**Background**

Householders and small traders need to clean cars, paving, tools and garden furniture with nothing more than a garden tap and a wall socket. They need an upright cold water high-pressure washer on two wheels. It carries its own hose, trigger gun, lance and detergent, and one person wheels it out of a shed and puts it back complete.

**Goals**

- At the nozzle, at least 8 MPa and 6 L/min.
- Hose reach of at least 7 m, with the hose wound up on the machine.
- At least 0.9 L of detergent on board. The dose is adjustable, and detergent is drawn only when the user selects a soft spray at the lance.
- Releasing the trigger brings the machine to rest, and pulling it starts the machine again. Pressure never exceeds 15 MPa anywhere.
- Trigger pull of 50 N at most, with a lock against accidental spraying.

**Constraints**

- Earthed household socket, 230 V and 50 Hz, with an input of 2,300 W at most.
- Water arrives through a garden hose connector that fits a 16 mm nipple on a G 3/4 thread. The gun takes the trade's M22 x 1.5 hose nut with its 14 mm spigot.
- Packed up, the machine fits a space 480 mm wide, 450 mm deep and 1,050 mm high. The handle is 750 to 1,000 mm above the ground.
- Mass of 21 kg at most, without water.
- It stands on a 10 degree slope without tipping.
- It works outdoors in its own spray, and the electrical protection is IPX5.
- 60,000 machines a year. The maker is a plastics moulder and metal machinist that buys in motors, seals and hoses. It has no welding line, its moulds have no unscrewing cores, and assembly is by hand.

## Design

**Water at 8 MPa from one socket**

I start at the nozzle. A size 032 fan insert passes 1.21 L/min at 0.276 MPa, so at 9 MPa it passes 1.21 x √(9/0.276) = 6.9 L/min. I allow 2 MPa for the injector, hoses and gun, which puts the pump at 11 MPa. The water power is 11 MPa x 6.9 L/min = 1.27 kW. With a motor efficiency of 76% and a pump efficiency of 83%, the input is 2,000 W.

A brush motor with a gear stage would be lighter. The 21 kg limit leaves room for an induction motor of 9.6 kg, and that turns the pump directly at 2,800 rpm, without gears or brushes.

One plunger with an 8 mm stroke would need a diameter of 21 mm. It would load its bearing with 3.7 kN, and its flow would stop for half of each turn. Three 12 mm plungers on a 20 mm radius, under a plate tilted 11.3 degrees, sweep 3 x 113 mm² x 8 mm = 2.71 mL a turn, or 7.6 L/min. Each pushes with 1.24 kN. The plate is C45 steel with a bought thrust bearing, and the plungers are hardened 420 stainless.

The pump hangs under the motor. The motor's shaft seal then lies above the oil, and water that leaks past a plunger drains through the gap under the oil housing, away from the windings.

Head and manifold are forged 6061-T6 aluminium, with the passages drilled. At 15 MPa the inner gallery, sealed at 43.2 mm, pushes them apart with 22 kN, and two loaded suction valves add 3.4 kN. Four M8 bolts take 6.4 kN each, which is about 175 MPa. Even class 8.8 yields at 640 MPa, which leaves room for preload.

**What happens when the trigger is released**

A relief valve alone would limit the pressure but leave the motor churning warm water. A flow switch beside it would stop the motor, but would be a second device to set. I use one spool for both jobs.

A check valve traps the pressure peak in the hose. The spool's cone sits on a 6 mm seat, and 13.3 MPa x 28.3 mm² = 376 N lifts it against its spring. The pump side then empties into the suction, and the trapped pressure acts on an 8 mm pilot with 669 N. At full lift the spring gives only about 466 N, so the spool is thrown over by 3 mm and opens a stop switch. It returns when the hose falls below 466 N / 50.3 mm² = 9.3 MPa, less the friction of its rings. The spring's cap is threaded, so each machine is set on the test stand and locked with a nut.

Detergent could enter before the pump, but then it would wash through the pump's valves and seals. I put a brass injector after the pump, with a 1.5 mm jet in a 2.2 mm throat. It can draw against about 1.2 MPa, so it works only when the nozzle's bypass is open. Three turns of the nozzle sleeve open that bypass. A quarter-turn plug valve on the front sets the dose.

**Hose, gun and drive in one footprint**

A reel on the flank gets too little width. The body takes 292 mm, the stowed gun 60 mm and a crank with its grip 66 mm, which leaves 62 mm of the 480 mm. Between two flanges 14 mm deep that is three turns side by side, so 7 m of hose would need five layers. I put the reel between the cheeks of the handle frame, where it costs height that I have. The drum is 132 mm across and the flanges are 124 mm apart. Two layers of ten turns hold 4.5 + 5.2 = 9.7 m, so 8 m of 11 mm hose fits. A brass swivel feeds the turning drum, and the crank drives it directly.

The gun stands muzzle down on the left side, with its nozzle in a cup near the ground. The tank stands on ribs at the back inside a strap, and lifts straight out.

A welded frame would carry the drive without creep, but there is no welding line. Two PP shells with 2.5 mm walls carry it on four rubber mounts. A gusset under each socket leads the load into the wall.

The wheels are 200 mm across, on a 12 mm steel axle. With half the weight on each, the bending stress is 93 N x 28.5 mm / 170 mm³ = 16 MPa. S235 yields at 235 MPa, so jolts of 14 times that load don't bend it.

At the gun, trapped water at 13.3 MPa holds a ball on its 4 mm seat with 167 N, and the spring adds 10 N. The trigger pushes the valve pin with a 24 mm arm, and the fingers pull about 100 mm out, which gives about 43 N. A cross bolt locks the trigger. The shells, trigger and lance coupling are glass-filled PA6. The valve body is brass, and the tubes are 304 stainless.

**Making it and closing it**

At 60,000 a year, moulds pay for all the large plastic pieces. They ask for even walls, draft, cored bosses and open backs. The shells part across the middle, front from rear, with side slides for louvres and wheel arches. Without unscrewing cores, plastic threads are tapped afterwards. The tank is blow moulded in HDPE. The oil housing is die cast, with its seats and guides machined. The unloader's two bores are reamed from one side in one set-up, because the cone would bind or leak if they were out of line. Small fittings are turned from bar. I buy the motor, switches, capacitor, check valves, seals, fan insert, hoses and screws.

The drive is built first: plate and bearing, oil housing with plungers, head, manifold, unloader, injector, cover and mounts. It goes into the rear shell. The front shell, already carrying the power switch and detergent valve, closes over it with six screws from behind. Then come the inlet adapter, axle, wheels, hooks and tank strap. Reel, swivel and crank are built into the handle frame, which slides on and takes four screws. The link hose plugs into the swivel and is held by a U-clip. The tank, lance cup and gun come last.

**Against the brief**

- Nozzle pressure and flow: 9 MPa and 6.9 L/min by calculation; to be tested.
- Input: 2,000 W of the 2,300 W allowed, calculated with assumed efficiencies; the pump's demand is to be tested. Plug, motor and manifold are earthed.
- Reach: met, with 8 m of hose, of which only a short lead stays inside the drum.
- Detergent: met for volume, 89 x 65 x 181 mm inside, or 1.05 L with the neck. Suction is to be tested, because hose, gun and open nozzle need about 1.0 MPa of the injector's 1.2.
- Stop and restart, 15 MPa limit: the spool lifts at 13.3 MPa; the peak is to be tested. The hose stays under pressure until the trigger is pulled again.
- Trigger: about 43 N, or 48 N if the trapped peak reaches 15 MPa, both without friction; to be tested. Above 50 N, the ball needs a smaller seat. When locked, it stops after about 0.4 mm at the bolt, before the valve pin reaches the ball.
- Connections: met, with a 16 mm nipple on G 3/4 and M22 x 1.5 with a 14 mm socket at the gun.
- Space: met, at 418 mm wide over cup and crank, 402 mm deep, and 936 mm high over the parked hose nut. The top of the handle is at 882 mm.
- Mass: 18.9 kg with the motor as drawn. The enclosed one must fit the same room and may add 2.1 kg at most, so the machine must be weighed with it.
- Slope: I estimate tipping at 18 degrees forward, the worst direction; to be tested. The wheels have no brake. With them downhill, only the front feet keep the machine from rolling away, so the instructions must have it parked with its feet downhill. Their grip at 10 degrees is still to be worked out; if it falls short, they need rubber soles or the wheels a brake.
- IPX5: not met yet. Switches and capacitor are sealed, and a roof and a hood shed drips, but the louvres are open. A jet through them can reach the motor, so the motor must be bought enclosed to IPX5, with a sealed terminal box; it will cost more and may run hotter. Its loss, 24% of 2,000 W or 480 W, must then leave through the casing. The ribbed wall has about 0.09 m², so even at 80 K above the air it must shed 480 / (0.09 x 80) = 67 W/m²K. Whether the fan can cool it that well has to be worked out with the motor's maker; if it can't, the motor needs more room.
- Shop limits: met for welding and threads, with no welded piece and no thread formed in a mould. The oil housing's casting, the forged blanks, the wound springs and the rubber mounts must come from outside; the maker has yet to be asked.
- Volume: 60,000 a year isn't shown until the machine hours are added up; tooling and hand time are not costed.

One more weak spot stays open. Creep in the shells may let the inlet adapter settle on its rim, so the sag must be calculated against the gap there, and the endurance test must watch it. If the gap closes, the front shell needs a larger hole. I accept two others. The wheels cover four shell screws, so opening the body costs new axle retainers. The high-pressure fan has one fixed width.

The model that follows doesn't yet have the enclosed motor, which holds up its release. After that come the jet test, a heat run and a trial on the slope facing both ways, with the wheels chocked when they are downhill.

design.py (build123d, millimetres) builds the pieces and their assembly, and ends with product, the parts list, where each made piece names the folder of its shop programs. Its other words: bodies: what moves as one, the first standing still; joins: how the copies of a body hold; joints: a tree, each at 0 in the pose drawn; stops: copies that meet at the end of a range; followers: pushed along until they touch; springs: their two ends; cables: drawn only; order: each copy with the way it comes from, and how far; show: about six seconds of the product at work; yearly: how many are made in a year; spec: the ratings, loads, sizes and flows of such a product; turn: leaves its place by turning. Part 1 of 4:

FILE: design.py
"""Cold water high-pressure washer, 2000 W, 11 MPa, with hose reel, trigger gun and lance."""
from collections import namedtuple
from functools import cache
from math import asin, atan, cos, degrees, radians, sin, sqrt, tan

from build123d import *


O, X, Y, Z = Vector(), Vector(1, 0, 0), Vector(0, 1, 0), Vector(0, 0, 1)
SIDES = (-1, 1)
# A machined hole. kind: "drill" (pointed), "flat", "ream", "bore" or "tap"; a tapped hole is drilled to the depth "drilled".
# "lead" is a 60 degree cone and "sink" a 90 degree cone at the mouth of a hole of diameter d.
Bore = namedtuple("Bore", "at way d depth kind pitch drilled", defaults=("drill", 0, 0))
# A turned diameter; "to" makes it a cone, "pitch" a thread.
Step = namedtuple("Step", "d length to pitch", defaults=(0, 0))

# Mouldings
WALL, THIN, DRAFT = 2.5, 2, 0.6
SCREW, PILOT, SMALL_SCREW, SMALL_PILOT = 4.2, 3.3, 2.9, 2.3
POST_BORE, POST_FLOOR, BOSS_D = 9.5, 3, 8.5

# Body. The shells part at y = 0; a face is a point and its outward normal.
HALF_WIDTH, WAIST_Z, LEAN, SIDE_DRAFT = 146, 267, 0.024, 0.05
BODY_TOP, TONGUE_TOP, BRIDGE_TOP, SKIRT_Z, FLOOR_Z, SUMP_Z = 522, 550, 579, 62, 33, 14
BACK_Y, SKIRT_Y, SUMP_X = 88, -105, 70
SKIRT_X = HALF_WIDTH + LEAN * (WAIST_Z - SKIRT_Z)
FRONT_FACE = ((0, -140, WAIST_Z), (0.085, -1, 0.205))
CHIN_SLOPE, CHIN_TWIST = 0.174, 0.0005
SHIELD = [(0, 409), (67, 426), (79, BODY_TOP), (82, 560), (-82, 560), (-79, BODY_TOP), (-67, 426)]
SHIELD_DEPTH, FIELD_DEPTH = 8, 10
FIELD = [(-80, 66), (108, 66), (72, 220), (-54, 206)]
GRID_X, GRID_Z = [-48 + 33 * k for k in range(5)], [74 + 15.5 * k for k in range(10)]
PAD, PAD_Y = [(-58, 134), (-8, 146), (8, 166), (8, 224), (-52, 214)], -134
PANEL = [(-15, 443), (-66, 431), (-110, 340), (-91, 217), (-16, 238)]
LOUVRES = [[(-31, z), (-31, z - 8), (y, z - 8 + 0.62 * (y + 31)), (y, z + 0.62 * (y + 31))]
           for y, z in ((-87, 357), (-84, 331), (-80, 305), (-76, 279))]
LOUVRES += [[(-31, 424), (-31, 417), (-57, 411), (-57, 418)],
            [(-31, 404), (-31, 396), (-60, 384), (-88, 332), (-93, 340), (-64, 394)]]
POWER_AT, DETERGENT_AT = Vector(0, -72, 497), Vector(-28, -129, 186)  # floors of the knob seats
POWER_TURN, DETERGENT_TURN, KNOB_D, KNOB_LUG_R, KNOB_LUG, KNOB_HUB, STEM_D, STEM_FLAT, STEM_OUT = 60, 90, 50, 17, 5, 9, 6, 1.5, 10
SWITCH_Y, SWITCH_EAR, VALVE_EAR = -60, 25, 15
SHELL_SCREWS = [Vector(s * x, y, z) for x, y, z in ((122, -42, 455), (129, -62, 170), (129, -68, 60)) for s in SIDES]
LEG_X, LEG_WIDTH, LEG_DEPTH, LEG_Z = 98, 24, 30, 466
FRAME_SCREWS = [Vector(s * x, y, z) for x, y, z in ((LEG_X, 0, 484), (50, -28, 562)) for s in SIDES]
CORD_AT, CORD_D, CORD_HEX, CORD_BEND = Vector(HALF_WIDTH - LEAN * 98, 0, WAIST_Z + 98), 7, 14, 22  # the cord bends no tighter than 3 x its diameter
LAP, LAP_Z, ROOF_HALF, ROOF_Z, LEDGE_Z = 3, (66, 518), 68, 542, 251
HOOKS = [Vector(HALF_WIDTH - 1.5 + LEAN * (WAIST_Z - z), 30, z) for z in (280, 497)]
HOOK_BOSS, HOOK_HEX, HOOK_OUT = 20, 10, 34  # the screw draws a hook onto a tapered hexagon, where it sits without play
RAIL_Z, RAIL_LENGTH, RAIL_GAP, RAIL_HALF = 478, 60, 4, 12
# The lance cup's floor runs on as a tapered tab, which seats in a slot of the skirt and keeps the cup from turning on its screw
CUP_SCREW, CUP_TAB, TAB_WIDTH, TAB_THICK = Vector(-162, -46, 45), Vector(-152, -20, 25.1), 16, 2.2
TANK_AT, TANK_SIZE, TANK_WALL, NECK_D, NECK_HEIGHT, BEAD = Vector(46, 125, 272), (92, 68, 184), 1.5, 32, 22, 0.6  # 1 L
CAP_SKIRT, CAP_SLITS, CAP_LIP_D = 19, 8, 44
TANK_CAP_ROOM = [(NECK_D + 1.7, -CAP_SKIRT), (NECK_D + 0.25, -17), (NECK_D + 0.2, -16.4), (NECK_D + 1.6, -14.1), (NECK_D + 1.3, 0)]
BAND_Z, BAND_HEIGHT = 394, 84
BAND_SCREWS = [Vector(TANK_AT.X + s * 60, BACK_Y, BAND_Z) for s in SIDES]
TUBE_HOLE, TUBE_HOLE_D, TUBE_D = Vector(TANK_AT.X, BACK_Y, 500), 11, 8  # for a 5 x 8 tube

# Wheels
AXLE_Y, AXLE_D, AXLE_LENGTH, WHEEL_D, WHEEL_X, WHEEL_WIDTH = 138, 12, 324, 200, 122, 48
WEB_Z, HUB_TOP, CAP_D, TREADS, CATCH_Z = 30, 34, 135, 28, 34
WELL_D, ARCH_D, AXLE_BOSS_X = 224, 272, 117.5
AXLE_AT = Vector(0, AXLE_Y, WHEEL_D / 2)
AXLE = [Step(AXLE_D, AXLE_LENGTH)]

# Handle frame and reel
HANDLE_AT, HANDLE_D, FRAME_TOP = Vector(0, 41, 862), 36, 882
FRAME_REAR = [(0, 440), (0, 578), (12, 590), (64, 850), (50, 878), (50, 920)]
CHEEK = [((0, -80, BODY_TOP), (0, -1, 0.287)), ((189, 0, BODY_TOP), (1, -1, 0.228)), ((140, 0, BODY_TOP), (1, -0.05, 0.0095)),
         ((80, -80, BODY_TOP), (-1, -0.015, 0.1)), ((0, 45, FRAME_TOP), (0, -0.03, 1)), ((0, 0, BODY_TOP), (0, -0.009, -1))]
REEL_AT, REEL_D, DRUM_D, FLANGE_IN, FLANGE_OUT, SPLIT_X = Vector(0, 15, 704), 224, 132, 62, 76, -12
REEL_POST_R, REEL_POST_X, REEL_POSTS = 27, 38, (30, 150, 270)
JOURNAL_D, CRANK_HEX, SOCKET_X, HUB_X, ARM_X, CRANK_THROW, GRIP_LENGTH = 25, 17, 70, 94, 146, 70, 54
PEG_END = ARM_X + 12 + GRIP_LENGTH - 6
GRIP_ROOM = [(14.4, 0), (13.7, GRIP_LENGTH - 22), (9.4, GRIP_LENGTH - 20), (9.2, GRIP_LENGTH - 6.6)]
HOSE_D, HOSE_BORE, HOSE_BEND, COILS, COIL_PITCH, COIL_X, RIM_RIBS = 11, 6, 46, 5, 12, -19, 60
NUT_AT, CRIMP_D, CRIMP_LENGTH = Vector(45, 62, 886), 16, 70

# Swivel: two pins in the spindle's groove take its thrust, and the reel's hub keeps them in
SWIVEL_X, SWIVEL_SCREW_X, SWIVEL_PORT_X, SWIVEL_PIN_X, SWIVEL_END_X, SPINDLE_PORT_X, PORT_TILT = -124, -112, -86, -63, -58, -40, 15
SWIVEL_BODY = [Step(16, 29), Step(JOURNAL_D, 37)]
SWIVEL_SPINDLE = [Step(9.95, 2), Step(7.6, 2), Step(9.95, 2), Step(7.6, 2), Step(9.95, 3.2), Step(13.95, 3.2), Step(8.8, 3.15), Step(13.95, 3.55),
                  Step(24, 25.5), Step(24, 2.5, 19)]
SPINDLE_X, FERRULE, FERRULE_LENGTH = -79, 10, 26  # the working hose ends in M10 x 1
SWIVEL_BORES = [Bore(Z * 66, -Z, 14, 10.2), Bore(Z * 66, -Z, 10, 22, "ream"), Bore(Z * 66, -Z, 6, 30), Bore(Z * 55.8, -Z, 10, 1, "lead")]
SWIVEL_CROSS = [Bore(Vector(0, 8, SWIVEL_SCREW_X - SWIVEL_X), -Y, 4.5, 17),
                Bore(Vector(0, 8, SWIVEL_SCREW_X - SWIVEL_X), -Y, 8.5, 1.5, "flat"),
                *[Bore(Vector(s * 6, 12.5, SWIVEL_PIN_X - SWIVEL_X), -Y, 3, 26, "ream") for s in SIDES]]
PORT_WAY = Vector(cos(radians(PORT_TILT)), sin(radians(PORT_TILT)), 0)
# The link hose plugs into a 10 mm socket, and a U-clip through the groove of its spigot keeps it there
PORT_MOUTH, CLIP_WAY, CLIP_DEPTH, CLIP_HALF, CLIP_WIRE = PORT_WAY * JOURNAL_D / 2 + Z * (SWIVEL_PORT_X - SWIVEL_X), Z.cross(PORT_WAY), 3.3, 4.9, 2
CLIP_AT = PORT_MOUTH - PORT_WAY * CLIP_DEPTH + CLIP_WAY * 12
SWIVEL_PORT = [*[Bore(CLIP_AT + Z * s * CLIP_HALF, -CLIP_WAY, CLIP_WIRE, 24) for s in SIDES], Bore(PORT_MOUTH, -PORT_WAY, 10, 11, "ream", 0, 12), Bore(PORT_MOUTH, -PORT_WAY, 10, 1.3, "sink")]
SPINDLE_BORES = [Bore(O, Z, 5, 38)]
SPINDLE_CROSS = [Bore(Vector(0, -10, SPINDLE_PORT_X - SPINDLE_X), Y, 10, FERRULE + 1.5, "tap", 1, 14)]

# Pump, upright on the z axis: 3 plungers of 12 x 8 at 2800 rpm sweep 7.6 L/min
PLUNGER_D, PLUNGER_R, STROKE, PLUNGERS, DOME_R = 12, 20, 8, (90, 210, 330), 12
TILT = degrees(atan(STROKE / 2 / PLUNGER_R))
PORT_Z, MANIFOLD_TOP, HEAD_TOP, CASE_Z, SEAT_Z, GUIDE_TOP, MOTOR_Z = 114, 134, 172, 173, 184, 197, 254
PLATE, BOLT_R, BOLTS, FLANGE_R, FLANGE_BOLTS, FLANGE = 12, 47, (45, 135, 225, 315), 52, (0, 90, 180, 270), 6
VALVE_D, VALVE_LENGTH, SUCTION_R, DELIVERY_R, SEAL_D, SPACER_D, SPIGOT_D, MOTOR_D = 12, 14, 30, 11, 20, 24, 74, 120
SPACER = [Step(SPACER_D - 0.1, 5)]
SPACER_BORES, SPACER_CROSS = [Bore(O, Z, 12.4, 6)], [Bore(Vector(0, SPACER_D / 2, 2.5), -Y, 2, 8)]
PLUNGER_Z, PLUNGER_LENGTH, CLIP_Z, SPRING_MID = 156.5, 63, 56, 26  # the ground part stays 3 mm or more past the water seal's lip
PLUNGER_GROUND = PLUNGER_D - 0.03
PLUNGER = [Step(11, 1.5, PLUNGER_GROUND), Step(PLUNGER_GROUND, CLIP_Z - 1.5), Step(10, 1.3), Step(PLUNGER_GROUND, 4.1)]
LIFTS = [-STROKE / 2 * sin(radians(a)) for a in PLUNGERS]
RACE_Z = PLUNGER_Z + PLUNGER_LENGTH - DOME_R + DOME_R / cos(radians(TILT))
RACE = Location((0, 0, RACE_Z), (-TILT, 0, 0))
THRUST = (30, 52, 16)  # thrust ball bearing 51206
WOBBLE_D, WOBBLE_DISC, WOBBLE_HUB, WOBBLE_SPIGOT, SHAFT_D, KEY, SHOULDER_Z = 60, 7, 33, 6, 17, 5, MOTOR_Z - 4
WOBBLE_SHIFT = 6  # disc and hub lie toward the high side, and balance the tilted bearing
WOBBLE_SEAT, KEYWAY = THRUST[0] + 0.015, SHAFT_D / 2 + 2.3
GALLERIES = [(0, 31, 4), (53, 67, 4), (37.8, 43.2, 1.5), (73.8, 79.2, 1.5)]  # inner and outer diameter, depth
INLET_X, INLET_Y, OUTLET_X, UNLOADER_X, UNLOADER_SEAT_X, UNLOADER_LIFT = -10, -52, -44, 77, 22, 3
BASE_SCREWS, BASE_TOP, EARTH_AT = [Vector(0, 30, 0), Vector(16, -30, 0)], 96, Vector(53, -14, MANIFOLD_TOP)
SHOULDER_D, SHOULDER_HOLE, SHOULDER_THREAD = 7, 7.5, 7  # DIN 923 M5 screws hold base and cover: the shoulder, as long as the wall is thick, tightens on metal
BASE_FOOT = SUMP_Z + WALL + 47 * tan(radians(1))
ARM_AT, MOUNT_D, MOUNT_BORE, COVER_Z, COVER_TOP, COVER_SCREW_X = Vector(68, 30, MOTOR_Z + 20), 22, 9.7, MOTOR_Z + 38, MOTOR_Z + 206, 85
MOUNTS = [(Vector(s * ARM_AT.X, t * ARM_AT.Y, ARM_AT.Z), Y * t) for t in SIDES for s in SIDES]
# A gusset under each socket leads the drive's weight into the wall; the rear ones run on under the ledge. Slant outward, length and depth
GUSSET_Y, GUSSET_THICK, FRONT_GUSSET, REAR_GUSSET = 46, 1.2, (20, 66, 90), (0, 48, 40)
CAPACITOR_AT = Vector(93, -50, COVER_Z + WALL)
# The cover's flange follows the shells at 2 mm and parts the fresh air from the warm; the hood under it shields the motor's terminals
COVER_RIM = [(0, -129.5), (81, -122.5), (137.5, -66.5), (140.5, -4), (140.5, 4), (137.5, 61), (115, 83.5)]
COVER_NOTCHES = [(117, 145, -40, -16), (125, 145, 25, 35), (-145, -98, 9, 23)]  # wires, detergent tube, link hose
HOOD, HOOD_DEPTH = [(36.4, -85.6), (49, -57), (51.2, -58), (38, -88)], 40
# Unloader: the cap is screwed in or out, 1.5 mm at most, until the cone lifts off its 6 mm seat at 13.3 MPa, and locked by its nut.
# The pressure trapped in the hose then acts on the 8 mm pilot alone, which throws the piston against the cap,
# opens the stop switch, and holds until the hose falls to 8 MPa
PILOT_X, PISTON_X, SPRING_X, SPRING_END_X, PILOT_SLOT = 3, 21.6, 47, 85, (1, 1.2)
UNLOADER_PILOT = [Step(6.5, 1.2), Step(7.9, 1.3), Step(6.4, 1.3), Step(7.9, 2), Step(5, 12.8), Step(3, 2), Step(4, 5, pitch=0.7)]
PISTON = [Step(5.2, 1.4, 8), Step(8, 10), Step(9.95, 2), Step(7.6, 2), Step(9.95, 7), Step(18, 3), Step(11, SPRING_END_X - SPRING_X - UNLOADER_LIFT), Step(6, 29)]
PISTON_BORES = [Bore(O, Z, 4, 8.5, "tap", 0.7, 10)]
UNLOADER_SEAT, SEAT_BORES = [Step(8.06, 5), Step(9.6, 1)], [Bore(O, Z, 6, 8, "ream")]
CAP_X, LOCK_NUT, WEEP_X = 61, 6, 52
UNLOADER_CAP = [Step(24, 22, pitch=1.5), Step(21.8, 3), Step(33, 8), Step(10.5, 2), Step(12, 12, pitch=1)]
CAP_BORES = [Bore(O, Z, 19, SPRING_END_X - CAP_X, "flat"), Bore(Z * 47, -Z, 6.2, 24)]
# Injector: a 1.5 mm jet in a 2.2 mm throat pumps against 1.2 MPa. Hose, gun and open nozzle need 1.0, so it draws detergent only then
INJECTOR = [Step(10, 10, pitch=1), Step(8.6, 2), Step(24, 14), Step(11.8, 3), Step(14, 14, pitch=1.5)]
INJECTOR_BORES = [Bore(O, Z, 4.5, 12.5), Bore(O, Z, 1.5, 17.3), Bore(Z * 43, -Z, 6, 7), Bore(Z * 43, -Z, 3.2, 12), Bore(Z * 43, -Z, 2.2, 25.5),
                  Bore(Z * 43, -Z, 6, 4.3, "lead")]  # DIN 7631 union, M14 x 1.5: a 60 degree seat with an 11 mm mouth
INJECTOR_CROSS = [Bore(Vector(0, 10, 19), -Y, 6, 7, "tap", 1, 8.5)]
G34, G34_PITCH = 26.44, 1.814  # G 3/4, the garden hose adapter's thread
INLET_PIPE = [Step(16, 16, pitch=1.5), Step(13.8, 3), Step(33, 10), Step(G34, 37), Step(23.5, 4), Step(G34, 13, pitch=G34_PITCH), Step(23.5, 2)]
INLET_BORES = [Bore(O, Z, 9, 32), Bore(Z * 85, -Z, 18, 52)]
INLET_END_Y = INLET_Y - 66
HEX = {"Unloader cap": 28, "Injector": 20, "Inlet pipe": 28, "Nozzle": 20, "Swivel spindle": 20}
# Garden hose quick-connect nipple, 16 mm, with its latch waist. The O-ring's groove is turned, so that no parting line crosses it
ADAPTER_LENGTH, NIPPLE_D, GROOVE_D, GROOVE_Z = 59, 15.8, 11.8, (51.1, 54.4)
ADAPTER = [(33, 0), (33, 14), (24, 33), (20, 34), (19.6, 36), (13.5, 36.5), (13.5, 41), (17, 43), (17, 45), (NIPPLE_D, 46), (NIPPLE_D, 57), (14, ADAPTER_LENGTH)]
ADAPTER_BORE = [(25, 0), (24.7, 15), (20.4, 15), (19.6, 23), (9, 36), (8.4, ADAPTER_LENGTH)]
ADAPTER_THREAD = Bore(O, Z, G34, 11.5, "tap", G34_PITCH)
# Detergent valve: a plug cock. A slot runs out to each side of its hole, and meters from 15 degrees on
PLUG_SPINDLE = [Step(9.95, 13), Step(7.6, 2), Step(9.95, 7), Step(STEM_D, STEM_OUT + WALL + 0.2)]
VALVE_AT = DETERGENT_AT + Y * (WALL + 0.2 + 16)  # on the axis of the barbs
VALVE_BORE, BARB_BORE = Bore(Z * 15, -Z, 10, 21.2, "bore"), 2.5
PLUG_CROSS, METER_SLOT = [Bore(Vector(0, 5, 6), -Y, BARB_BORE, 11)], (1, 2.5)

# Gun and lance, stowed muzzle down; their origin is where the valve crosses the barrel, and outlines are (y, z).
GUN_AT = Location((-166, -12, 691), (0, degrees(atan(LEAN)), 0))
HOLSTER_Z, HOLSTER_HEIGHT = -270, 112
RAIL_IN_GUN = (GUN_AT.inverse() * Location((-(HALF_WIDTH + LEAN * (WAIST_Z - RAIL_Z)), 0, RAIL_Z))).position
GUN_BODY = [(-18, -90), (-24, -10), (-24, 60), (-17, 104), (4, 108), (24, 84), (24, -12), (30, -24), (28, -82), (12, -94)]
GUN_GRIP = [(-13, 92), (8, 114), (92, 184), (122, 154), (48, 100), (12, 66)]
GUN_GUARD = [(16, 18), (84, 24), (140, 62), (153, 98), (120, 162), (107, 154), (140, 97), (131, 69), (81, 35), (16, 29)]
GUN_HALF, BARREL_D, MUZZLE_D, MUZZLE_Z, COLLAR_Z, COUPLING_Z, LUG_Z, LUG_HEIGHT, TUBE_CLIP_Z = 17.5, 32, 37, -235, -177, -180, -192, 5, -155
COLLAR_TOP = COLLAR_Z + 6
COLLAR_STOP = [(BARREL_D - 1, COLLAR_TOP), (MUZZLE_D - 1.5, COLLAR_TOP + 0.1), (MUZZLE_D - 1.5, COLLAR_TOP + 1.4), (BARREL_D - 1, COLLAR_TOP + 2)]
COLLAR_ROOM = [(BARREL_D, MUZZLE_Z), (BARREL_D + 1.55, COLLAR_Z), (BARREL_D + 0.1, COLLAR_Z + 0.15), (BARREL_D + 0.1, COLLAR_Z + 3), (BARREL_D + 1.6, COLLAR_TOP)]
GUN_SCREWS = [(10, -142), (18, -52), (-8, 78), (44, 120), (94, 158)]
# Trigger, lock, ball valve, bayonet and nozzle
PIVOT, TRIGGER_SLANT, TRIGGER_TURN, TRIGGER_HALF, LOCK_TRAVEL, LOCK_D = (-8, 24), 40, 8, 5, 6, 6
TRIGGER_R, TRIGGER_ROOT_R = 1.5, 8  # its corners, and the root of the arm that pushes the valve pin
GUN_VALVE = [Step(30, 26), Step(20, 8), Step(19.6, 3), Step(22, 15, pitch=1.5)]  # M22 x 1.5 with a 14 mm socket, for the hose nut
GUN_VALVE_Y, BALL_SEAT_Y, PIN_Y, PLUG_Y, BALL_D, SEAT_D, PIN_TRAVEL, BALL_LIFT = -10, 7, -15, 25, 6, 4, 3.6, 2.8
GUN_VALVE_BORES = [Bore(Z * 52, -Z, 14, 10, "flat"), Bore(Z * 52, -Z, 9, 35, "flat"), Bore(Z * 42, -Z, 10, 8.5, "tap", 1), Bore(O, Z, SEAT_D, 19, "ream"),
                   Bore(Z * 52, -Z, 14, 1.2, "lead"), Bore(O, Z, SEAT_D, 0.6, "lead")]
GUN_VALVE_CROSS = [Bore(Vector(0, 15, 10), -Y, 9, 12, "flat"), Bore(Vector(0, 15, 10), -Y, 10, 10.4, "tap", 1), Bore(Vector(0, 15, 10), -Y, 3.8, 14.5)]
BALL_Y = BALL_SEAT_Y + sqrt(BALL_D**2 - SEAT_D**2) / 2
VALVE_PIN = [Step(3.95, 6.5), Step(2.4, 1.3), Step(3.95, 1.5), Step(2.2, 11.1)]  # ends 0.8 short of the seated ball
SPRING_PLUG, PLUG_HEX = [Step(10, 6, pitch=1)], 4
# The tube's nose bottoms in the valve. Its neck clears the coupling, so the shells alone take the lance's bending
GUN_TUBE = [Step(8.6, 3.3), Step(8.6, 0.7, 10), Step(10, 10, pitch=1), Step(10, 137), Step(8, 1.05), Step(10, 4), Step(9, 31.95), Step(9.92, 3), Step(7.6, 2), Step(9.92, 3)]
GUN_TUBE_BORE, GUN_TUBE_Z = 5, -3
LOCK_BOLT = [Step(LOCK_D, 11), Step(9, 2.5), Step(LOCK_D, 12.6), Step(13, 0.8, 15.4), Step(15.4, 1.6), Step(LOCK_D, 7), Step(4.6, 1.3), Step(LOCK_D, 8.2)]
# The lock's O-ring enters the right shell by a lead-in with rounded edges (ISO 3601-2), and stays past it over the whole travel
LOCK_BORE, LOCK_MOUTH_X, LOCK_LEAD, LOCK_LEAD_ANGLE, LOCK_LEAD_R = LOCK_D + 0.2, 9.1, 1, 20, 0.3
LOCK_X, COUPLING_D, COUPLING_LENGTH, POCKET, LANCE_WASHER = -19.5, 18, 76, 3, 2
LANCE_D, LANCE_BORE, LANCE_Z, LANCE_THREADS = 12, 6, -219, (24, 12)
LANCE_TUBE = [Step(9.92, 2.5), Step(7.6, 2), Step(9.92, 7.5), Step(9.92, 1, LANCE_D), Step(LANCE_D, LANCE_THREADS[0], pitch=1), Step(LANCE_D, 352), Step(LANCE_D, LANCE_THREADS[1], pitch=1)]
COUPLING_BORES = [Bore(O, Z, 10, 50, "ream"), Bore(O, Z, 10, 1.2, "lead"), Bore(Z * COUPLING_LENGTH, -Z, LANCE_D, LANCE_THREADS[0] + 1.5, "tap", 1, 28)]

# With injector, hose and gun before it, the fan insert sets the pump to 11 MPa, and its 25 degree fan passes clear through the sleeve's mouth.
# Three turns draw the sleeve off the front O-ring and open the bypass; the slotted mouth then sprays a wide, soft fan
NOZZLE_Z, SLEEVE_Z, SLEEVE_SEAT, SLEEVE_FLOOR, SLEEVE_END, SLEEVE_MOUTH, NOZZLE_TURN = -608, 13, 48, 53.5, 56, 3.2, 1080
FAN_INSERT = [Step(5.03, 4), Step(5.03, 0.7, 4.4), Step(3.4, 1.5)]
CUP_FLOOR = (GUN_AT * Location((0, 0, NOZZLE_Z - SLEEVE_END))).position

NOZZLE = [Step(19, 2.5, 24), Step(24, 10.5), Step(15.8, 3), Step(18, 12, pitch=1.5), Step(9, 8), Step(13.92, 2), Step(11.6, 2), Step(13.92, 2),
          Step(9, 5), Step(9.92, 1.5), Step(7.6, 2), Step(9.92, 0.7), Step(9.92, 1.8, 7)]
NOZZLE_BORES = [Bore(O, Z, LANCE_D, LANCE_THREADS[1] + 1.5, "tap", 1, 15.5), Bore(O, Z, 5.3, 45.5), Bore(O, Z, 5, 51.5, "ream"), Bore(Z * 53, -Z, 3.5, 3)]
NOZZLE_CROSS = [Bore(Vector(0, 4.5, 44.5), -Y, 3.2, 10)]
SLEEVE_PINS = [Bore(Vector(s * 6.2, -11, 30), Y, 3, 22) for s in SIDES]
SLEEVE_BORES = [Bore(Z * SLEEVE_Z, Z, 18, 15.5, "tap", 1.5), Bore(Z * SLEEVE_Z, Z, 14, 32.5, "bore"), Bore(Z * SLEEVE_Z, Z, 10, SLEEVE_FLOOR - SLEEVE_Z, "bore")]

Coil = namedtuple("Coil", "wire outer coils free fitted")
SPRINGS = {"Plunger spring": Coil(2, 22, 4, 43, SPRING_MID + LIFTS[1]), "Lead plunger spring": Coil(2, 22, 4, 43, SPRING_MID + LIFTS[0]),
           "Unloader spring": Coil(3, 18, 8, 49.5, SPRING_END_X - SPRING_X),
           "Gun spring": Coil(0.7, 6, 7, 19, 13.8), "Lance spring": Coil(1.4, 14.5, 6, 38, TUBE_CLIP_Z - COUPLING_Z - LANCE_WASHER)}


# ---------------------------------------------------------------- Features
def cut(*solids):
    add(list(solids), mode=Mode.SUBTRACT)


def keep(solid):
    add(solid, mode=Mode.INTERSECT)


def at(point, way=Z, across=None):
    return Plane(point, x_dir=across, z_dir=way).location


def polar(r, angle, z=0):
    return Vector(r * cos(radians(angle)), r * sin(radians(angle)), z)


def spun(solid, count, start=0):
    return [solid.rotate(Axis.Z, start + 360 * k / count) for k in range(count)]


def paired(solid):
    return [solid, solid.mirror(Plane.YZ)]


def both_sides(points):
    return points + [(-x, y) for x, y in reversed(points) if x]


def rect(u0, u1, v0, v1):
    return [(u0, v0), (u1, v0), (u1, v1), (u0, v1)]


def hexagon(flats):
    return [tuple(polar(flats / sqrt(3), 60 * k))[:2] for k in range(6)]


def plan(z):
    return Plane.XY.offset(z)


def front(y):
    return Plane.XZ.offset(-y)


def side(x):
    return Plane.YZ.offset(x)


def brick(x0, x1, y0, y1, z0, z1):
    return Solid.make_box(x1 - x0, y1 - y0, z1 - z0, Plane((x0, y0, z0)))


def turned(points, point=O, way=Z):
    """A closed outline of (diameter, z), revolved."""
    return at(point, way) * Solid.revolve(Face(Wire.make_polygon([(d / 2, 0, z) for d, z in points])), 360, Axis.Z)


def lathed(points, point=O, way=Z):
    """An outside profile of (diameter, z), revolved into a full solid."""
    return turned([(0, points[0][1]), *points, (0, points[-1][1])], point, way)


def peg(point, way, d, length, draft=0):
    """A round boss or hole that narrows by its draft."""
    return lathed([(d, 0), (d - 2 * length * tan(radians(draft)), length)], point, way)


def prism(plane, points, depth, draft=0, r=0, grow=0, edge=0):
    """An outline with corner radius r, grown and extruded with draft; edge rounds the far end."""
    wire = Wire.make_polygon(points)
    wire = wire.fillet_2d(r, wire.vertices()) if r else wire
    solid = Solid.extrude(Face(wire.offset_2d(grow, Kind.INTERSECTION) if grow else wire), Z * depth)
    if draft:
        solid = solid.draft([f for f in solid.faces() if abs(f.normal_at().Z) < 0.5], Plane(O, z_dir=Z * depth), draft)
    if edge:
        solid = solid.fillet(edge, solid.faces().sort_by(Axis.Z)[-1 if depth > 0 else 0].edges())
    return plane.location * solid


def faceted(faces, inset=0, r=0, solid=None, sides=SIDES):
    """A block trimmed to the faces and their mirror images; r rounds its upright creases."""
    solid = solid or brick(-300, 300, -300, 300, -50, 1000)
    for (x, y, z), (a, b, c) in faces:
        for s in sides if a else (1,):
            normal = Vector(s * a, b, c).normalized()
            solid = solid.split(Plane(Vector(s * x, y, z) - normal * inset, z_dir=normal), Keep.BOTTOM)
    creases = [e for e in solid.edges() if abs((e % 0).Z) > 0.9 and 1 < abs(e.center().X) and abs(e.center().Y) < 299]
    return solid.fillet(r - inset, creases) if r else solid


def outline(steps, chamfer=0.3):
    """The (diameter, z) profile of turned steps, its ends chamfered."""
    points, z = [], 0
    for step in steps:
        points += [(step.d, z), (step.to or step.d, z + step.length)]
        z += step.length
    for k, step, way in ((0, steps[0], 1), (-1, steps[-1], -1)):
        if not step.to:
            (d, z), c = points.pop(k), 0.6 * step.pitch or chamfer
            ends = [(d - 2 * c, z), (d, z + way * c)]
            points = ends + points if way > 0 else points + ends[::-1]
    return [p for k, p in enumerate(points) if not k or (Vector(p) - Vector(points[k - 1])).length > 1e-6]


def reach(steps, count=None):
    return sum(step.length for step in steps[:count])


def bored(bore):
    if bore.kind in ("lead", "sink"):
        slope = 2 * tan(radians(30 if bore.kind == "lead" else 45))
        return lathed([(bore.d + slope * bore.depth, 0), (bore.d - slope * 0.2, bore.depth + 0.2)], bore.at, bore.way)
    d, depth = (bore.d - bore.pitch, bore.drilled) if bore.drilled else (bore.d, bore.depth)
    points = [(0, 0), (bore.d, 0), (bore.d, bore.depth)] + [(d, bore.depth), (d, depth)] * bool(bore.drilled)
    return turned(points + [(0, depth + 0.3 * d * (bore.kind == "drill" or bore.drilled > 0))], bore.at, bore.way)


def boss(point, way, length, d=BOSS_D):
    """A screw boss, from its face toward the wall that it grows from."""
    return peg(point, way, d, length, -0.5)


def pilot(point, room, d=PILOT):
    """The hole of a boss that faces backward, cored down to the wall of the room that it stands in."""
    probe = (peg(point, -Y, 1, 60) & room).solids().sort_by_distance(point)[0]
    return peg(point, -Y, d, min(probe.bounding_box().size.Y - 0.3, 11 * d))


def post_bore(point, way, length, d=POST_BORE):
    """The room for a screw's head and the driver, behind the floor of a post."""
    return peg(point + way * POST_FLOOR, way, d, length, -0.5)


def piped(path, frenet=False):
    """A hose along a curve."""
    start = Plane(path @ 0, z_dir=path % 0)
    return Solid.sweep(Face(Wire.make_circle(HOSE_D / 2, start), [Wire.make_circle(HOSE_BORE / 2, start)]), Wire([path]), is_frenet=frenet)


# ---------------------------------------------------------------- Body. A form is a piece's outside at t = 0 and its hollow at t = its wall.
def flank(draft, out=0):
    return [((HALF_WIDTH + out, 0, WAIST_Z), (1, draft, LEAN)), ((SKIRT_X + out, 0, SKIRT_Z), (1, draft, 0))]


def chin(back):
    """What lies before the lower front, which twists under a slanted crease."""
    ends = [[(x, y + back, z) for y, z in ((SKIRT_Y, -20), (SKIRT_Y, SKIRT_Z), (SKIRT_Y - 240 * (CHIN_SLOPE - CHIN_TWIST * x), SKIRT_Z + 240), (-250, SKIRT_Z + 240), (-250, -20))]
            for x in (-170, 170)]
    return Solid.make_loft([Wire.make_polygon(end) for end in ends], ruled=True)


@cache
def front_body(t):
    upper, skirt = flank(-SIDE_DRAFT)
    core = faceted([FRONT_FACE, upper, ((213, 0, WAIST_Z), (1, -1, 0.095)), ((0, 0, BODY_TOP), (0, -0.012, 1)), ((0, -15, 0), (0, -0.009, -1))], t, 6)
    return faceted([skirt, ((232.5, 0, SKIRT_Z), (1, -1, 0)), ((232.5, 0, FLOOR_Z), (1, -1, -0.2))], t, solid=core)


def sump(way, t):
    return prism(front(way * -5), rect(-SUMP_X, SUMP_X, SUMP_Z, 70), way * (t - 80), 1, 6, -t)


@cache
def front_form(t):
    panel = faceted([FRONT_FACE], SHIELD_DEPTH + t)
    with BuildPart() as form:
        add(front_body(t))
        cut(chin(t))
        cut(shield(t) - panel)
        add(prism(front(5), rect(-77.5, 77.5, 490, TONGUE_TOP), 100, DRAFT, 4, -t) & panel)
        cut(prism(front(-80), FIELD, 80, -2, 5, t) & chin(FIELD_DEPTH + t))
        add(prism(front(-95 + t), PAD, -95 - PAD_Y, 2, 8, -t, 3.5 - t))
        cut(prism(front(5), [(-123, -5), (123, -5), (104, FLOOR_Z), (-104, FLOOR_Z)], 130, -DRAFT, grow=t))
        add(sump(-1, t))
        cut(peg(POWER_AT + Y * t, -Y, KNOB_D + 6 + 2 * t, 30, -28), peg(DETERGENT_AT + Y * t, -Y, KNOB_D + 2 + 2 * t, 12, -3))
        keep(brick(-200, 200, -200, t, -10, 600))
    return form.part


def shield(t):
    """The sunk shield round the power knob: its bevel follows the slope of the front."""
    def ring(depth, grow):
        wire = Wire.make_polygon(SHIELD).offset_2d(grow + t, Kind.INTERSECTION)
        return Wire.make_polygon([(p.X, FRONT_FACE[0][1] + FRONT_FACE[1][2] * (p.Y - WAIST_Z) + depth, p.Y) for p in (e @ 0 for e in wire.order_edges())])
    return Solid.make_loft([ring(-6, 4), ring(22, -10)], ruled=True)


def foot_backs():
    """The feet are open behind."""
    return paired(Solid.extrude(Face(Wire.make_polygon([(100, -93, -2), (160, -3, -2), (160, 20, -2), (100, 20, -2)])), (0, 30, FLOOR_Z + 1)))


def panel_zone(grow, draft=-1):
    return prism(side(60), PANEL, 110, draft, grow=grow)


def rail(way):
    """Half of the T-rail for the gun holder."""
    x = -(HALF_WIDTH + LEAN * (WAIST_Z - RAIL_Z))
    half = RAIL_LENGTH / 2
    neck, head = (prism(front(0), rect(a, b, -half, half), -way * depth, DRAFT) for a, b, depth in ((-RAIL_GAP - 1, 1, 3), (-RAIL_GAP - 3, -RAIL_GAP, RAIL_HALF)))
    return Location((x, 0, RAIL_Z), GUN_AT.orientation) * (neck + head)


def holster_dent():
    """Takes the gun holder's barbs."""
    x, y, _ = RAIL_IN_GUN
    return GUN_AT * brick(x - 2, x + 1.3, y - 9, y + 9, HOLSTER_Z - 0.2, HOLSTER_Z + 2.9)


def cup_tab(play=0):
    (x, y, z), half = CUP_TAB, TAB_WIDTH / 2 + play
    return prism(side(x), rect(y - half, y + half, z - TAB_THICK / 2, z + TAB_THICK / 2), 9, DRAFT, edge=0.6)


def sockets(way, form):
    seats = [(point + way * 6, way) for point, w in MOUNTS if w == way]
    return [(peg(p, w, MOUNT_D + 3.6, 120, -0.5) - peg(p, w, MOUNT_D, 120, 0.5)) & form for p, w in seats]


def gussets(way, form, slant, length, depth):
    root, far = MOUNT_D / 2 + 1, depth + 90
    plate = prism(plan(0), rect(0, length + 2, -GUSSET_THICK / 2, GUSSET_THICK / 2), far, -0.5)
    gusset = plate & prism(front(5), [(root, 0), (length, depth), (length + 2, far), (root, far)], 10)
    socket = at(Vector(ARM_AT.X, way.Y * GUSSET_Y, ARM_AT.Z), way, -Z.rotate(Axis.Y, -slant))
    return [solid & form for solid in paired(socket * gusset)]


def leg_notches():
    return paired(prism(front(1), rect(LEG_X - LEG_WIDTH / 2 - 0.5, LEG_X + LEG_WIDTH / 2 + 0.5, 512, 535), LEG_DEPTH + 1.5, DRAFT))


def cord_notch():
    return at(CORD_AT - X * 8, X, Z) * prism(plan(0), hexagon(CORD_HEX + 0.1), 16)


def lap(outer, inner, depth, short=0):
    """A strip of each side wall along the seam, between two depths under its outside"""
    low, high = LAP_Z[0] + short, LAP_Z[1] - short
    return paired(prism(front(0.5), [(HALF_WIDTH + LEAN * (WAIST_Z - z) - t, z) for z, t in ((low, inner), (low, outer), (high, outer), (high, inner))], depth + 0.5))


def rebates():
    return lap(1, WALL + 1, LAP + 0.2)


def make_front_housing():
    skin, inlet = front_form(1), Vector(INLET_X, -90, PORT_Z)
    with BuildPart() as housing:
        add(front_form(0))
        cut(front_form(WALL))
        cut(*foot_backs())
        for outer, inner, height in ((0, -11, 1.5), (-4, -7, 4)):
            add(paired((panel_zone(outer, 0.6) - panel_zone(inner, -0.6)) & (front_body(-height) - front_body(1))))
        cut(*[s for louvre in LOUVRES for s in paired(prism(side(90), louvre, 70, -DRAFT, 2) - front_body(WALL + 1))])
        bars = [brick(x - 1, x + 1, -140, -90, 60, 230) for x in GRID_X] + [brick(-90, 120, -140, -90, z - 1, z + 1) for z in GRID_Z]
        rings = [peg(inlet, -Y, 44, 30), peg(inlet + X * 56, -Y, 20, 40)]
        grid = bars[0].fuse(*bars[1:], *rings) & prism(front(-80), FIELD, 80, -2, 5, 1) & chin(FIELD_DEPTH + 1)
        add(grid - chin(FIELD_DEPTH - 2) - front_form(1.5))
        cut(peg(inlet, -Y, 33, 30, -3))
        # Bosses, motor sockets and the stops of the knobs
        ears = [p for s in SIDES for p in (Vector(s * SWITCH_EAR, SWITCH_Y, POWER_AT.Z), VALVE_AT + Vector(0, -1.5, s * VALVE_EAR))]
        bosses = [(p, BOSS_D, PILOT) for p in SHELL_SCREWS] + [(p, 6, SMALL_PILOT) for p in ears]
        add([(boss(p, -Y, 60, d) & skin).solids().sort_by_distance(p)[0] for p, d, _ in bosses] + sockets(-Y, skin) + [rail(-1)])
        add(gussets(-Y, skin, *FRONT_GUSSET))
        cut(*[pilot(p, front_form(WALL), d) for p, _, d in bosses])
        add(peg(CUP_SCREW, X, BOSS_D, 15, -0.5) - front_body(1))
        cut(peg(CUP_SCREW, X, PILOT, 13), cup_tab(play=0.3))
        gap = 2 * degrees(asin(KNOB_LUG / 2 / KNOB_LUG_R))
        for seat, turn in ((POWER_AT, POWER_TURN), (DETERGENT_AT, DETERGENT_TURN)):
            add([at(seat, -Y, X) * peg(polar(KNOB_LUG_R, a, -1), Z, KNOB_LUG, 4) for a in (90 + gap, 90 - turn - gap)])
            cut(peg(seat + Y * 4, -Y, STEM_D + 0.6, 5))
        # The detergent scale: eight growing dots
        cut(*[at(Vector(DETERGENT_AT.X, PAD_Y, DETERGENT_AT.Z), -Y, X) * peg(polar(29.3, 90 - DETERGENT_TURN * k / 7, -0.5), Z, 1.6 + 0.2 * k, 2) for k in range(8)])
        cut(*leg_notches(), cord_notch(), holster_dent(), *rebates())
    return housing.part


def fender(t, out=0.3):
    return faceted([*flank(0.012, out), ((135, 0, 270), (1, 0.03, 0.55)), ((0, 0, 268), (0, 0.02, 1)), ((0, 130, 238), (0, 0.5, 1)),
                    ((120, 130, 0), (0.03, 1, 0)), ((120, 0, FLOOR_Z), (0.03, 0.02, -1))], t)


def well(t=0):
    return peg(AXLE_AT + X * 100, X, WELL_D + 2 * t, 70, -1)


@cache
def rear_form(t):
    with BuildPart() as form:
        add(faceted([*flank(SIDE_DRAFT)[:1], ((117, BACK_Y, 0), (1, 1, 0)), ((0, BACK_Y, 0), (0, 1, 0)), ((0, 0, BODY_TOP), (0, 0.012, 1)), ((0, 0, 228), (0, 0, -1))], t, 6))
        add(fender(t) - prism(front(20), rect(-104, 104, 0, 300), -120, -1, grow=t) - paired(well(t)))
        add(prism(front(-5), rect(-117, 117, FLOOR_Z, LEDGE_Z), t - 172, 0.7, 8, -t, 7 - t))
        add(prism(front(-5), rect(-112, 112, 480, BRIDGE_TOP - 2), t - 60, 1, 10, -t, 7 - t))
        add(sump(1, t))
        keep(brick(-200, 200, -t, 200, 0, 600))
    return form.part


def rear_bores():
    """The holes that open to the back."""
    return [post_bore(p, Y, 200) for p in SHELL_SCREWS + FRAME_SCREWS] + [peg(p, -Y, PILOT, 10.6) for p in BAND_SCREWS]


def hose_notch():
    return prism(front(-1), rect(SWIVEL_PORT_X - 7, SWIVEL_PORT_X + 7, 565, 590), -44, DRAFT)


def drains():
    return [prism(front(-1), rect(x - 3, x + 3, 10, 22), -30, DRAFT) for x in (-24, -8, 8, 24)]


def make_rear_housing():
    skin, posts = rear_form(1), SHELL_SCREWS + FRAME_SCREWS
    with BuildPart() as housing:
        add(rear_form(0))
        cut(rear_form(WALL))
        band = peg(AXLE_AT + X * 138, X, ARCH_D, 22, 2) & fender(0, 2.2) - fender(1)
        lip = peg(AXLE_AT + X * 142, X, WELL_D + 7.5, 15, 1) & fender(0, 20)
        add(paired((band + lip) - well()) + paired(peg(AXLE_AT + X * AXLE_BOSS_X, -X, 22, 3.5, -3)))
        cut(*paired(peg(AXLE_AT + X * 110, X, AXLE_D + 0.3, 10)))
        tubes = [peg(p, Y, POST_BORE + 2 * THIN, 220, -0.5) for p in posts]
        inside = skin + brick(-140, 140, -80, 1, 40, 600)
        add([(tube & inside).solids().sort_by_distance(p)[0] for tube, p in zip(tubes, posts)])
        # Webs hang the handle's posts from the top, and a gabled roof leads what drips through the top seam past the fan's intake
        add([prism(front(0.5), rect(p.X - 0.6, p.X + 0.6, p.Z, BRIDGE_TOP), -90, -0.5) & skin for p in FRAME_SCREWS])
        gable = [(-ROOF_HALF, ROOF_Z - 11), (0, ROOF_Z), (ROOF_HALF, ROOF_Z - 11)]
        add(prism(front(-12), gable + [(x, z + 1.4) for x, z in gable[::-1]], -70, -0.5) & inside)
        add([tongue - brick(CORD_AT.X - 9, 200, -9, 9, CORD_AT.Z - 9, CORD_AT.Z + 9) for tongue in lap(1.15, 2.15, LAP, 0.5)])
        add([peg(p - Y * 12, Y, BOSS_D, 11, -0.5) for p in BAND_SCREWS] + sockets(Y, skin) + [rail(1)])
        add(gussets(Y, skin, *REAR_GUSSET))
        rib = prism(plan(TANK_AT.Z), both_sides([(1.4, BACK_Y - 1), (0.7, TANK_AT.Y + 30)]), LEDGE_Z - 2.7 - TANK_AT.Z)
        add([rib.translate(X * (TANK_AT.X + s * 34)) for s in SIDES])  # level ribs under the tank
        cut(*rear_bores(), *[peg(p, Y, SCREW + 0.4, 4) for p in posts])
        add([at(p + X * HOOK_BOSS, -X, Y) * prism(plan(0), hexagon(HOOK_HEX), HOOK_BOSS + 1.2, -DRAFT) for p in HOOKS])
        cut(*[peg(p + X * HOOK_BOSS, -X, PILOT, HOOK_BOSS - 1) for p in HOOKS])
        cut(*[prism(front(BACK_Y - 4), rect(-100, -24, z, z + 6), -6, -2, 2) for z in range(340, 450, 14)])  # air inlet
        cut(*[slot for z in range(46, 140, 14) for slot in paired(prism(front(162), rect(8, 90, z, z + 6), -8, -2, 2))])  # air outlet
        cut(peg(TUBE_HOLE - Y * 4, Y, TUBE_HOLE_D, 6), hose_notch(), cord_notch(), holster_dent(), *drains())
    return housing.part


@cache
def cheek(t):
    solid = faceted(CHEEK, t, sides=(1,))
    upper = lambda shape: [e for e in shape.edges() if e.center().Y < 299 and e.center().Z > BODY_TOP + 10]
    solid = solid.fillet(13 - t, [e for e in upper(solid) if e.center().Z > FRAME_TOP - 10 and e.center().X > 121])
    normals = lambda e: [f.normal_at(e @ 0.5) for f in solid.faces() if e in f.edges()]
    return solid.fillet(6 - t, [e for e in upper(solid) if Vector.dot(*normals(e)) < 0.99])


def behind_frame():
    return prism(side(-200), FRAME_REAR + [(320, 920), (320, 440)], 400)


def tail_slot():
    y, z = REEL_AT.Y, REEL_AT.Z
    return peg(REEL_AT - X * 92, -X, 16.4, 12) + prism(front(y), rect(-104, -92, z - 8.2, z + 8.2), -40, -1)


@cache
def frame_form(t):
    y, z, r = HANDLE_AT.Y, HANDLE_AT.Z, HANDLE_D / 2
    bar = prism(side(-121), [(y - r, z - r), (y + 50, z - r - 1.5), (y + 50, z + r + 1.5), (y - r, z + r)], 242, r=r - 3, grow=-t)
    bridge = faceted([FRONT_FACE], SHIELD_DEPTH + t) & faceted([((0, 0, BRIDGE_TOP), (0.03, -0.03, 1))], t)
    bridge &= prism(front(-75), rect(-92, 92, TONGUE_TOP + 0.7 - t, 600), -95, -DRAFT)
    leg = prism(front(5), rect(LEG_X - LEG_WIDTH / 2, LEG_X + LEG_WIDTH / 2, LEG_Z, 545), LEG_DEPTH + 5 - t, DRAFT, 4, -t)
    with BuildPart() as form:
        add([*paired(cheek(t)), *paired(leg), bar, bridge])
    return form.part

def crank_hole():
    return peg(REEL_AT + X * ARM_X, -X, JOURNAL_D + 0.5, ARM_X - 90, 0.5)

def clip_seat():
    # The end of the hose is parked between two jaws behind the grip
    return peg(Vector(NUT_AT.X, NUT_AT.Y, 835), Z, CRIMP_D + 0.04, 25)


def make_handle_frame():
    skin = frame_form(1)
    with BuildPart() as frame:
        add(frame_form(0))
        cut(frame_form(3))
        # Ribs and screw bosses in the open back
        ribs = [prism(front(12 + 0.2 * (z - 590) - 3), rect(70, 150, z - 0.8, z + 0.8), 100, -0.5) for z in (610, 655, 755, 805)]
        ribs.append(prism(front(-1), rect(LEG_X + 9.7, LEG_X + 11.3, BODY_TOP + 1, 610), 90, -0.5))
        add([s for rib in ribs for s in paired(rib & cheek(1))])
        add([prism(front(54), rect(x - 0.8, x + 0.8, 840, 885), 40, -0.5) & skin for x in range(-90, 91, 30)])
        tail = Vector(SWIVEL_SCREW_X, REEL_AT.Y - 8, REEL_AT.Z)
        add([boss(p, -Y, 60) & skin for p in FRAME_SCREWS + [tail]])
        cut(*[pilot(p, frame_form(3)) for p in FRAME_SCREWS + [tail]])
        add(peg(REEL_AT + X * 144, -X, 31, 7, -2) - cheek(1))
        cut(*[prism(front(HANDLE_AT.Y - HANDLE_D / 2 + 1.2), rect(x - 13, x + 13, HANDLE_AT.Z - 5, HANDLE_AT.Z + 5), 3) for x in range(-90, 91, 30)])
        cut(crank_hole(), tail_slot(), behind_frame())
        jaws = [prism(front(NUT_AT.Y + 5), rect(x - 1, x + 1, 844.5, 856), 44, -0.5) for x in (NUT_AT.X + s * (CRIMP_D / 2 + 0.65) for s in SIDES)]
        add([jaw & (skin + brick(0, 90, 50, 70, 840, 860)) for jaw in jaws])
        cut(clip_seat())
    return frame.part


def knob_form(t):
    fin = prism(plan(2), rect(-8.5, 8.5, -23, 23), 22 - t, 4, 4, -t, 2.6 - t) & turned([(0, 0), (47 - 2 * t, 0), (45 - 2 * t, 14), (36 - 2 * t, 26), (0, 26)])
    return lathed([(KNOB_D - 2 * t, -t), (KNOB_D - 1 - 2 * t, 7 - t / 2), (KNOB_D - 6 - t, 10 - t)]) + fin


def stem_socket():
    """For the 6 mm flatted stem of a rotary switch. The hub is slit, and a spring ring closes it on the stem"""
    seat = peg(O, Z, STEM_D - 0.06, STEM_OUT) - brick(-5, 5, STEM_FLAT, 5, 0, STEM_OUT)
    return seat + peg(O, Z, STEM_D + 0.4, 3.5, 2) + prism(plan(0), rect(-6, 6, -0.6, 0.6), 8, DRAFT)


def make_knob():
    with BuildPart() as knob:
        add(knob_form(0))
        cut(knob_form(THIN))
        web = prism(plan(3.2), rect(-20, 20, KNOB_LUG_R - 0.7, KNOB_LUG_R + 0.7), 20, -0.5)
        add([peg(O, Z, KNOB_HUB, 23, -0.5), (peg(Y * KNOB_LUG_R, Z, KNOB_LUG, 23, -0.5) + web) & knob_form(1)])
        cut(stem_socket(), peg(Vector(0, -0.7, STEM_OUT), Z, 4.2, 12, 1), brick(-0.6, 0.6, 6, 20, 23.5, 25))
    return knob.part


def tyre(t):
    half, d = WHEEL_WIDTH / 2, WHEEL_D - 2 * t
    return lathed([(d - 1.5, -t), (d, half), (d - 1, WHEEL_WIDTH - 6 - t / 2), (d - 12 + t, WHEEL_WIDTH - t)])


def wheel_room(t=4):
    return tyre(t) - peg(Z * (WEB_Z + 1 - t), Z, CAP_D + 2 * t - 1.6, 30, -1)


def wheel_windows():
    return spun(prism(plan(WEB_Z - 5), rect(CAP_D / 2 - 3, CAP_D / 2 + 6, -8, 8), CATCH_Z - WEB_Z + 5.2, 2), 4, 45)


def make_wheel():
    with BuildPart() as wheel:
        add(tyre(0))
        cut(wheel_room(), peg(Z * WEB_Z, Z, CAP_D + 0.4, 20, -1))
        add(lathed([(18, -4), (19, WEB_Z - 1), (18.6, HUB_TOP)]))  # hub and ribs
        add(spun(prism(plan(3), rect(8, 100, -0.8, 0.8), WHEEL_WIDTH, -0.5) & wheel_room(3), 12))
        cut(peg(Z * -4, Z, AXLE_D + 0.3, 40), *wheel_windows())
        outer = prism(plan(27), rect(88, 104, -3.5, 3.5), 24, -2, 2) - tyre(2)
        inner = prism(plan(21), rect(97.6, 104, -3.5, 3.5), -24, -2)
        cut(*spun(outer, TREADS), *spun(inner, TREADS, 180 / TREADS))
    return wheel.part


def cap_form(t):
    top = WHEEL_WIDTH - t
    pocket = prism(plan(40 - t), [(15, 15), (70, 10), (70, 70), (10, 70)], 12, -20, 5, t) & peg(Z * (40 - t), Z, CAP_D - 29 + 2 * t, 12, -20)
    return lathed([(CAP_D - 2 * t, WEB_Z - t), (CAP_D - 0.6 - 2 * t, top - 3), (CAP_D - 8 - t, top - 1), (40, top + 1)]) - spun(pocket, 4)


def make_wheel_cap():
    with BuildPart() as cap:
        add(cap_form(0))
        barb = turned([(CAP_D - 2, WEB_Z), (CAP_D, WEB_Z), (CAP_D + 1.8, CATCH_Z - 0.6), (CAP_D + 1.8, CATCH_Z), (CAP_D - 2, CATCH_Z)])
        add(spun(barb & brick(0, 80, -6, 6, 0, 50), 4, 45))
        cut(cap_form(THIN))
    return cap.part


def make_axle():
    with BuildPart() as axle:
        add(lathed(outline(AXLE, 1)))
    return axle.part


def hook_form(t):
    root = HOOK_OUT - 9
    tab = prism(plan(root), [(-15, 0), (15, 0), (12, 76), (-12, 76)], 9 - t, 2, 8, -t, 3.5 - t)
    post = lathed([(32.4 - 1.5 * t, 1 - t), (33 - 2 * t, root), (32.7 - 2 * t, HOOK_OUT + 2 - t)])
    return Compound([post, tab - peg(Z * root, Z, 33, 12, -1)]) if t else post + tab


def hook_bore():
    return post_bore(Z * HOOK_BOSS, Z, 20)


def make_cord_hook():
    with BuildPart() as hook:
        add(hook_form(0))
        cut(hook_form(WALL))
        add(peg(Z * 4, Z, 15.4, HOOK_OUT - 3, -0.5))
        cut(prism(plan(HOOK_BOSS), hexagon(HOOK_HEX), -20, -DRAFT), hook_bore(), peg(Z * 10, Z, SCREW + 0.4, 20))
        cut(*[brick(x - 1, x + 1, 24, 66, HOOK_OUT - 0.6, 40) for x in (-4, 4)])
    return hook.part


def holster_form(t):
    half = MUZZLE_D / 2 + 1.5 + WALL
    return prism(plan(HOLSTER_Z - t), rect(-half, RAIL_IN_GUN.X - RAIL_GAP - 3.4, -half, half), HOLSTER_HEIGHT + 2 * t, 0.5, 8, -t)


def holster_room():
    x, y, z = RAIL_IN_GUN
    top = z + RAIL_LENGTH / 2
    return [holster_form(WALL),
            prism(plan(top), rect(x - RAIL_GAP - 3.1, x - RAIL_GAP + 0.1, y - RAIL_HALF - 0.1, y + RAIL_HALF + 0.1), HOLSTER_Z - 1 - top, -0.5),
            prism(plan(top), rect(x - RAIL_GAP - 1, x + 2, y - 3.1, y + 3.1), HOLSTER_Z - 1 - top, -0.5)]


def make_gun_holder():
    x, y, z = RAIL_IN_GUN
    with BuildPart() as holder:
        add(holster_form(0))
        add(prism(plan(HOLSTER_Z), rect(x - 11, x - 0.2, y - RAIL_HALF - 3.4, y + RAIL_HALF + 3.4), z + RAIL_LENGTH / 2 + 3 - HOLSTER_Z, 0.5, 2))
        cut(*holster_room())
        add([prism(front(y + s * 6 + 1.5), [(x - 1, HOLSTER_Z), (x + 0.9, HOLSTER_Z), (x + 0.9, HOLSTER_Z + 2.7), (x - 1, HOLSTER_Z + 2.7)], 3) for s in SIDES])
    return holder.part


def cup_form(t):
    slope, x = degrees(atan(LEAN)), -146
    low = CUP_FLOOR.Z - WALL - LEAN * (x + WALL - CUP_FLOOR.X)
    return prism(side(x + t), rect(-80, 10, low, 90), -60, slope, 6, -t, 4.5 - t)


def cup_rim():
    return prism(plan(0), [(-146.7, -90), (-SKIRT_X - 0.3, -4), (-154, 0), (-154, 20), (-100, 20), (-100, -90)], 100)


def cup_bore():
    return post_bore(CUP_SCREW, -X, 60)


def make_lance_holder():
    with BuildPart() as holder:
        add(cup_form(0))
        cut(cup_form(WALL))
        cut(cup_rim())
        add([peg(CUP_SCREW + X * 6, -X, POST_BORE + 2 * THIN, 49, -0.5), cup_tab()])
        cut(cup_bore(), peg(CUP_SCREW, X, BOSS_D + 0.2, 7, -0.5), peg(CUP_SCREW, -X, SCREW + 0.4, 4), prism(side(-140), rect(-90, 20, SKIRT_Z, 100), -80, -DRAFT))
    return holder.part


def tank_form(t):
    (w, d, h), neck = TANK_SIZE, NECK_D - 2 * t
    body = brick(t - w / 2, w / 2 - t, t - d / 2, d / 2 - t, t, h - t)
    top = h + NECK_HEIGHT
    bead = [(neck, top - 16.6), (neck + 2 * BEAD, top - 14.6), (neck + 2 * BEAD, top - 13), (neck, top - 10)]
    tank = body.fillet(9 - t, body.edges()) + lathed([(neck, h - 5), *bead, (neck, top + t)])
    return tank.fillet(4 + t, [e for e in tank.edges().filter_by(GeomType.CIRCLE) if e.is_closed and e.center().Z < h + 1])


def make_tank():
    with BuildPart() as tank:
        add(tank_form(0))
        cut(tank_form(TANK_WALL))
    return tank.part


def cap_slits():
    """They part the skirt into springy fingers, each with a lip to lift it by"""
    return spun(prism(plan(-CAP_SKIRT), rect(12, CAP_LIP_D / 2 + 1, -1.5, 1.5), CAP_SKIRT - 1, DRAFT), CAP_SLITS, 180 / CAP_SLITS)


def make_tank_cap():
    with BuildPart() as cap:
        add(lathed([(CAP_LIP_D, -CAP_SKIRT), (CAP_LIP_D - 0.1, 1.6 - CAP_SKIRT), (NECK_D + 4.7, THIN - CAP_SKIRT), (NECK_D + 4.3, 1), (NECK_D + 2.5, THIN)]))
        cut(lathed(TANK_CAP_ROOM), peg(O, Z, TUBE_D + 0.4, 3), *cap_slits())
    return cap.part
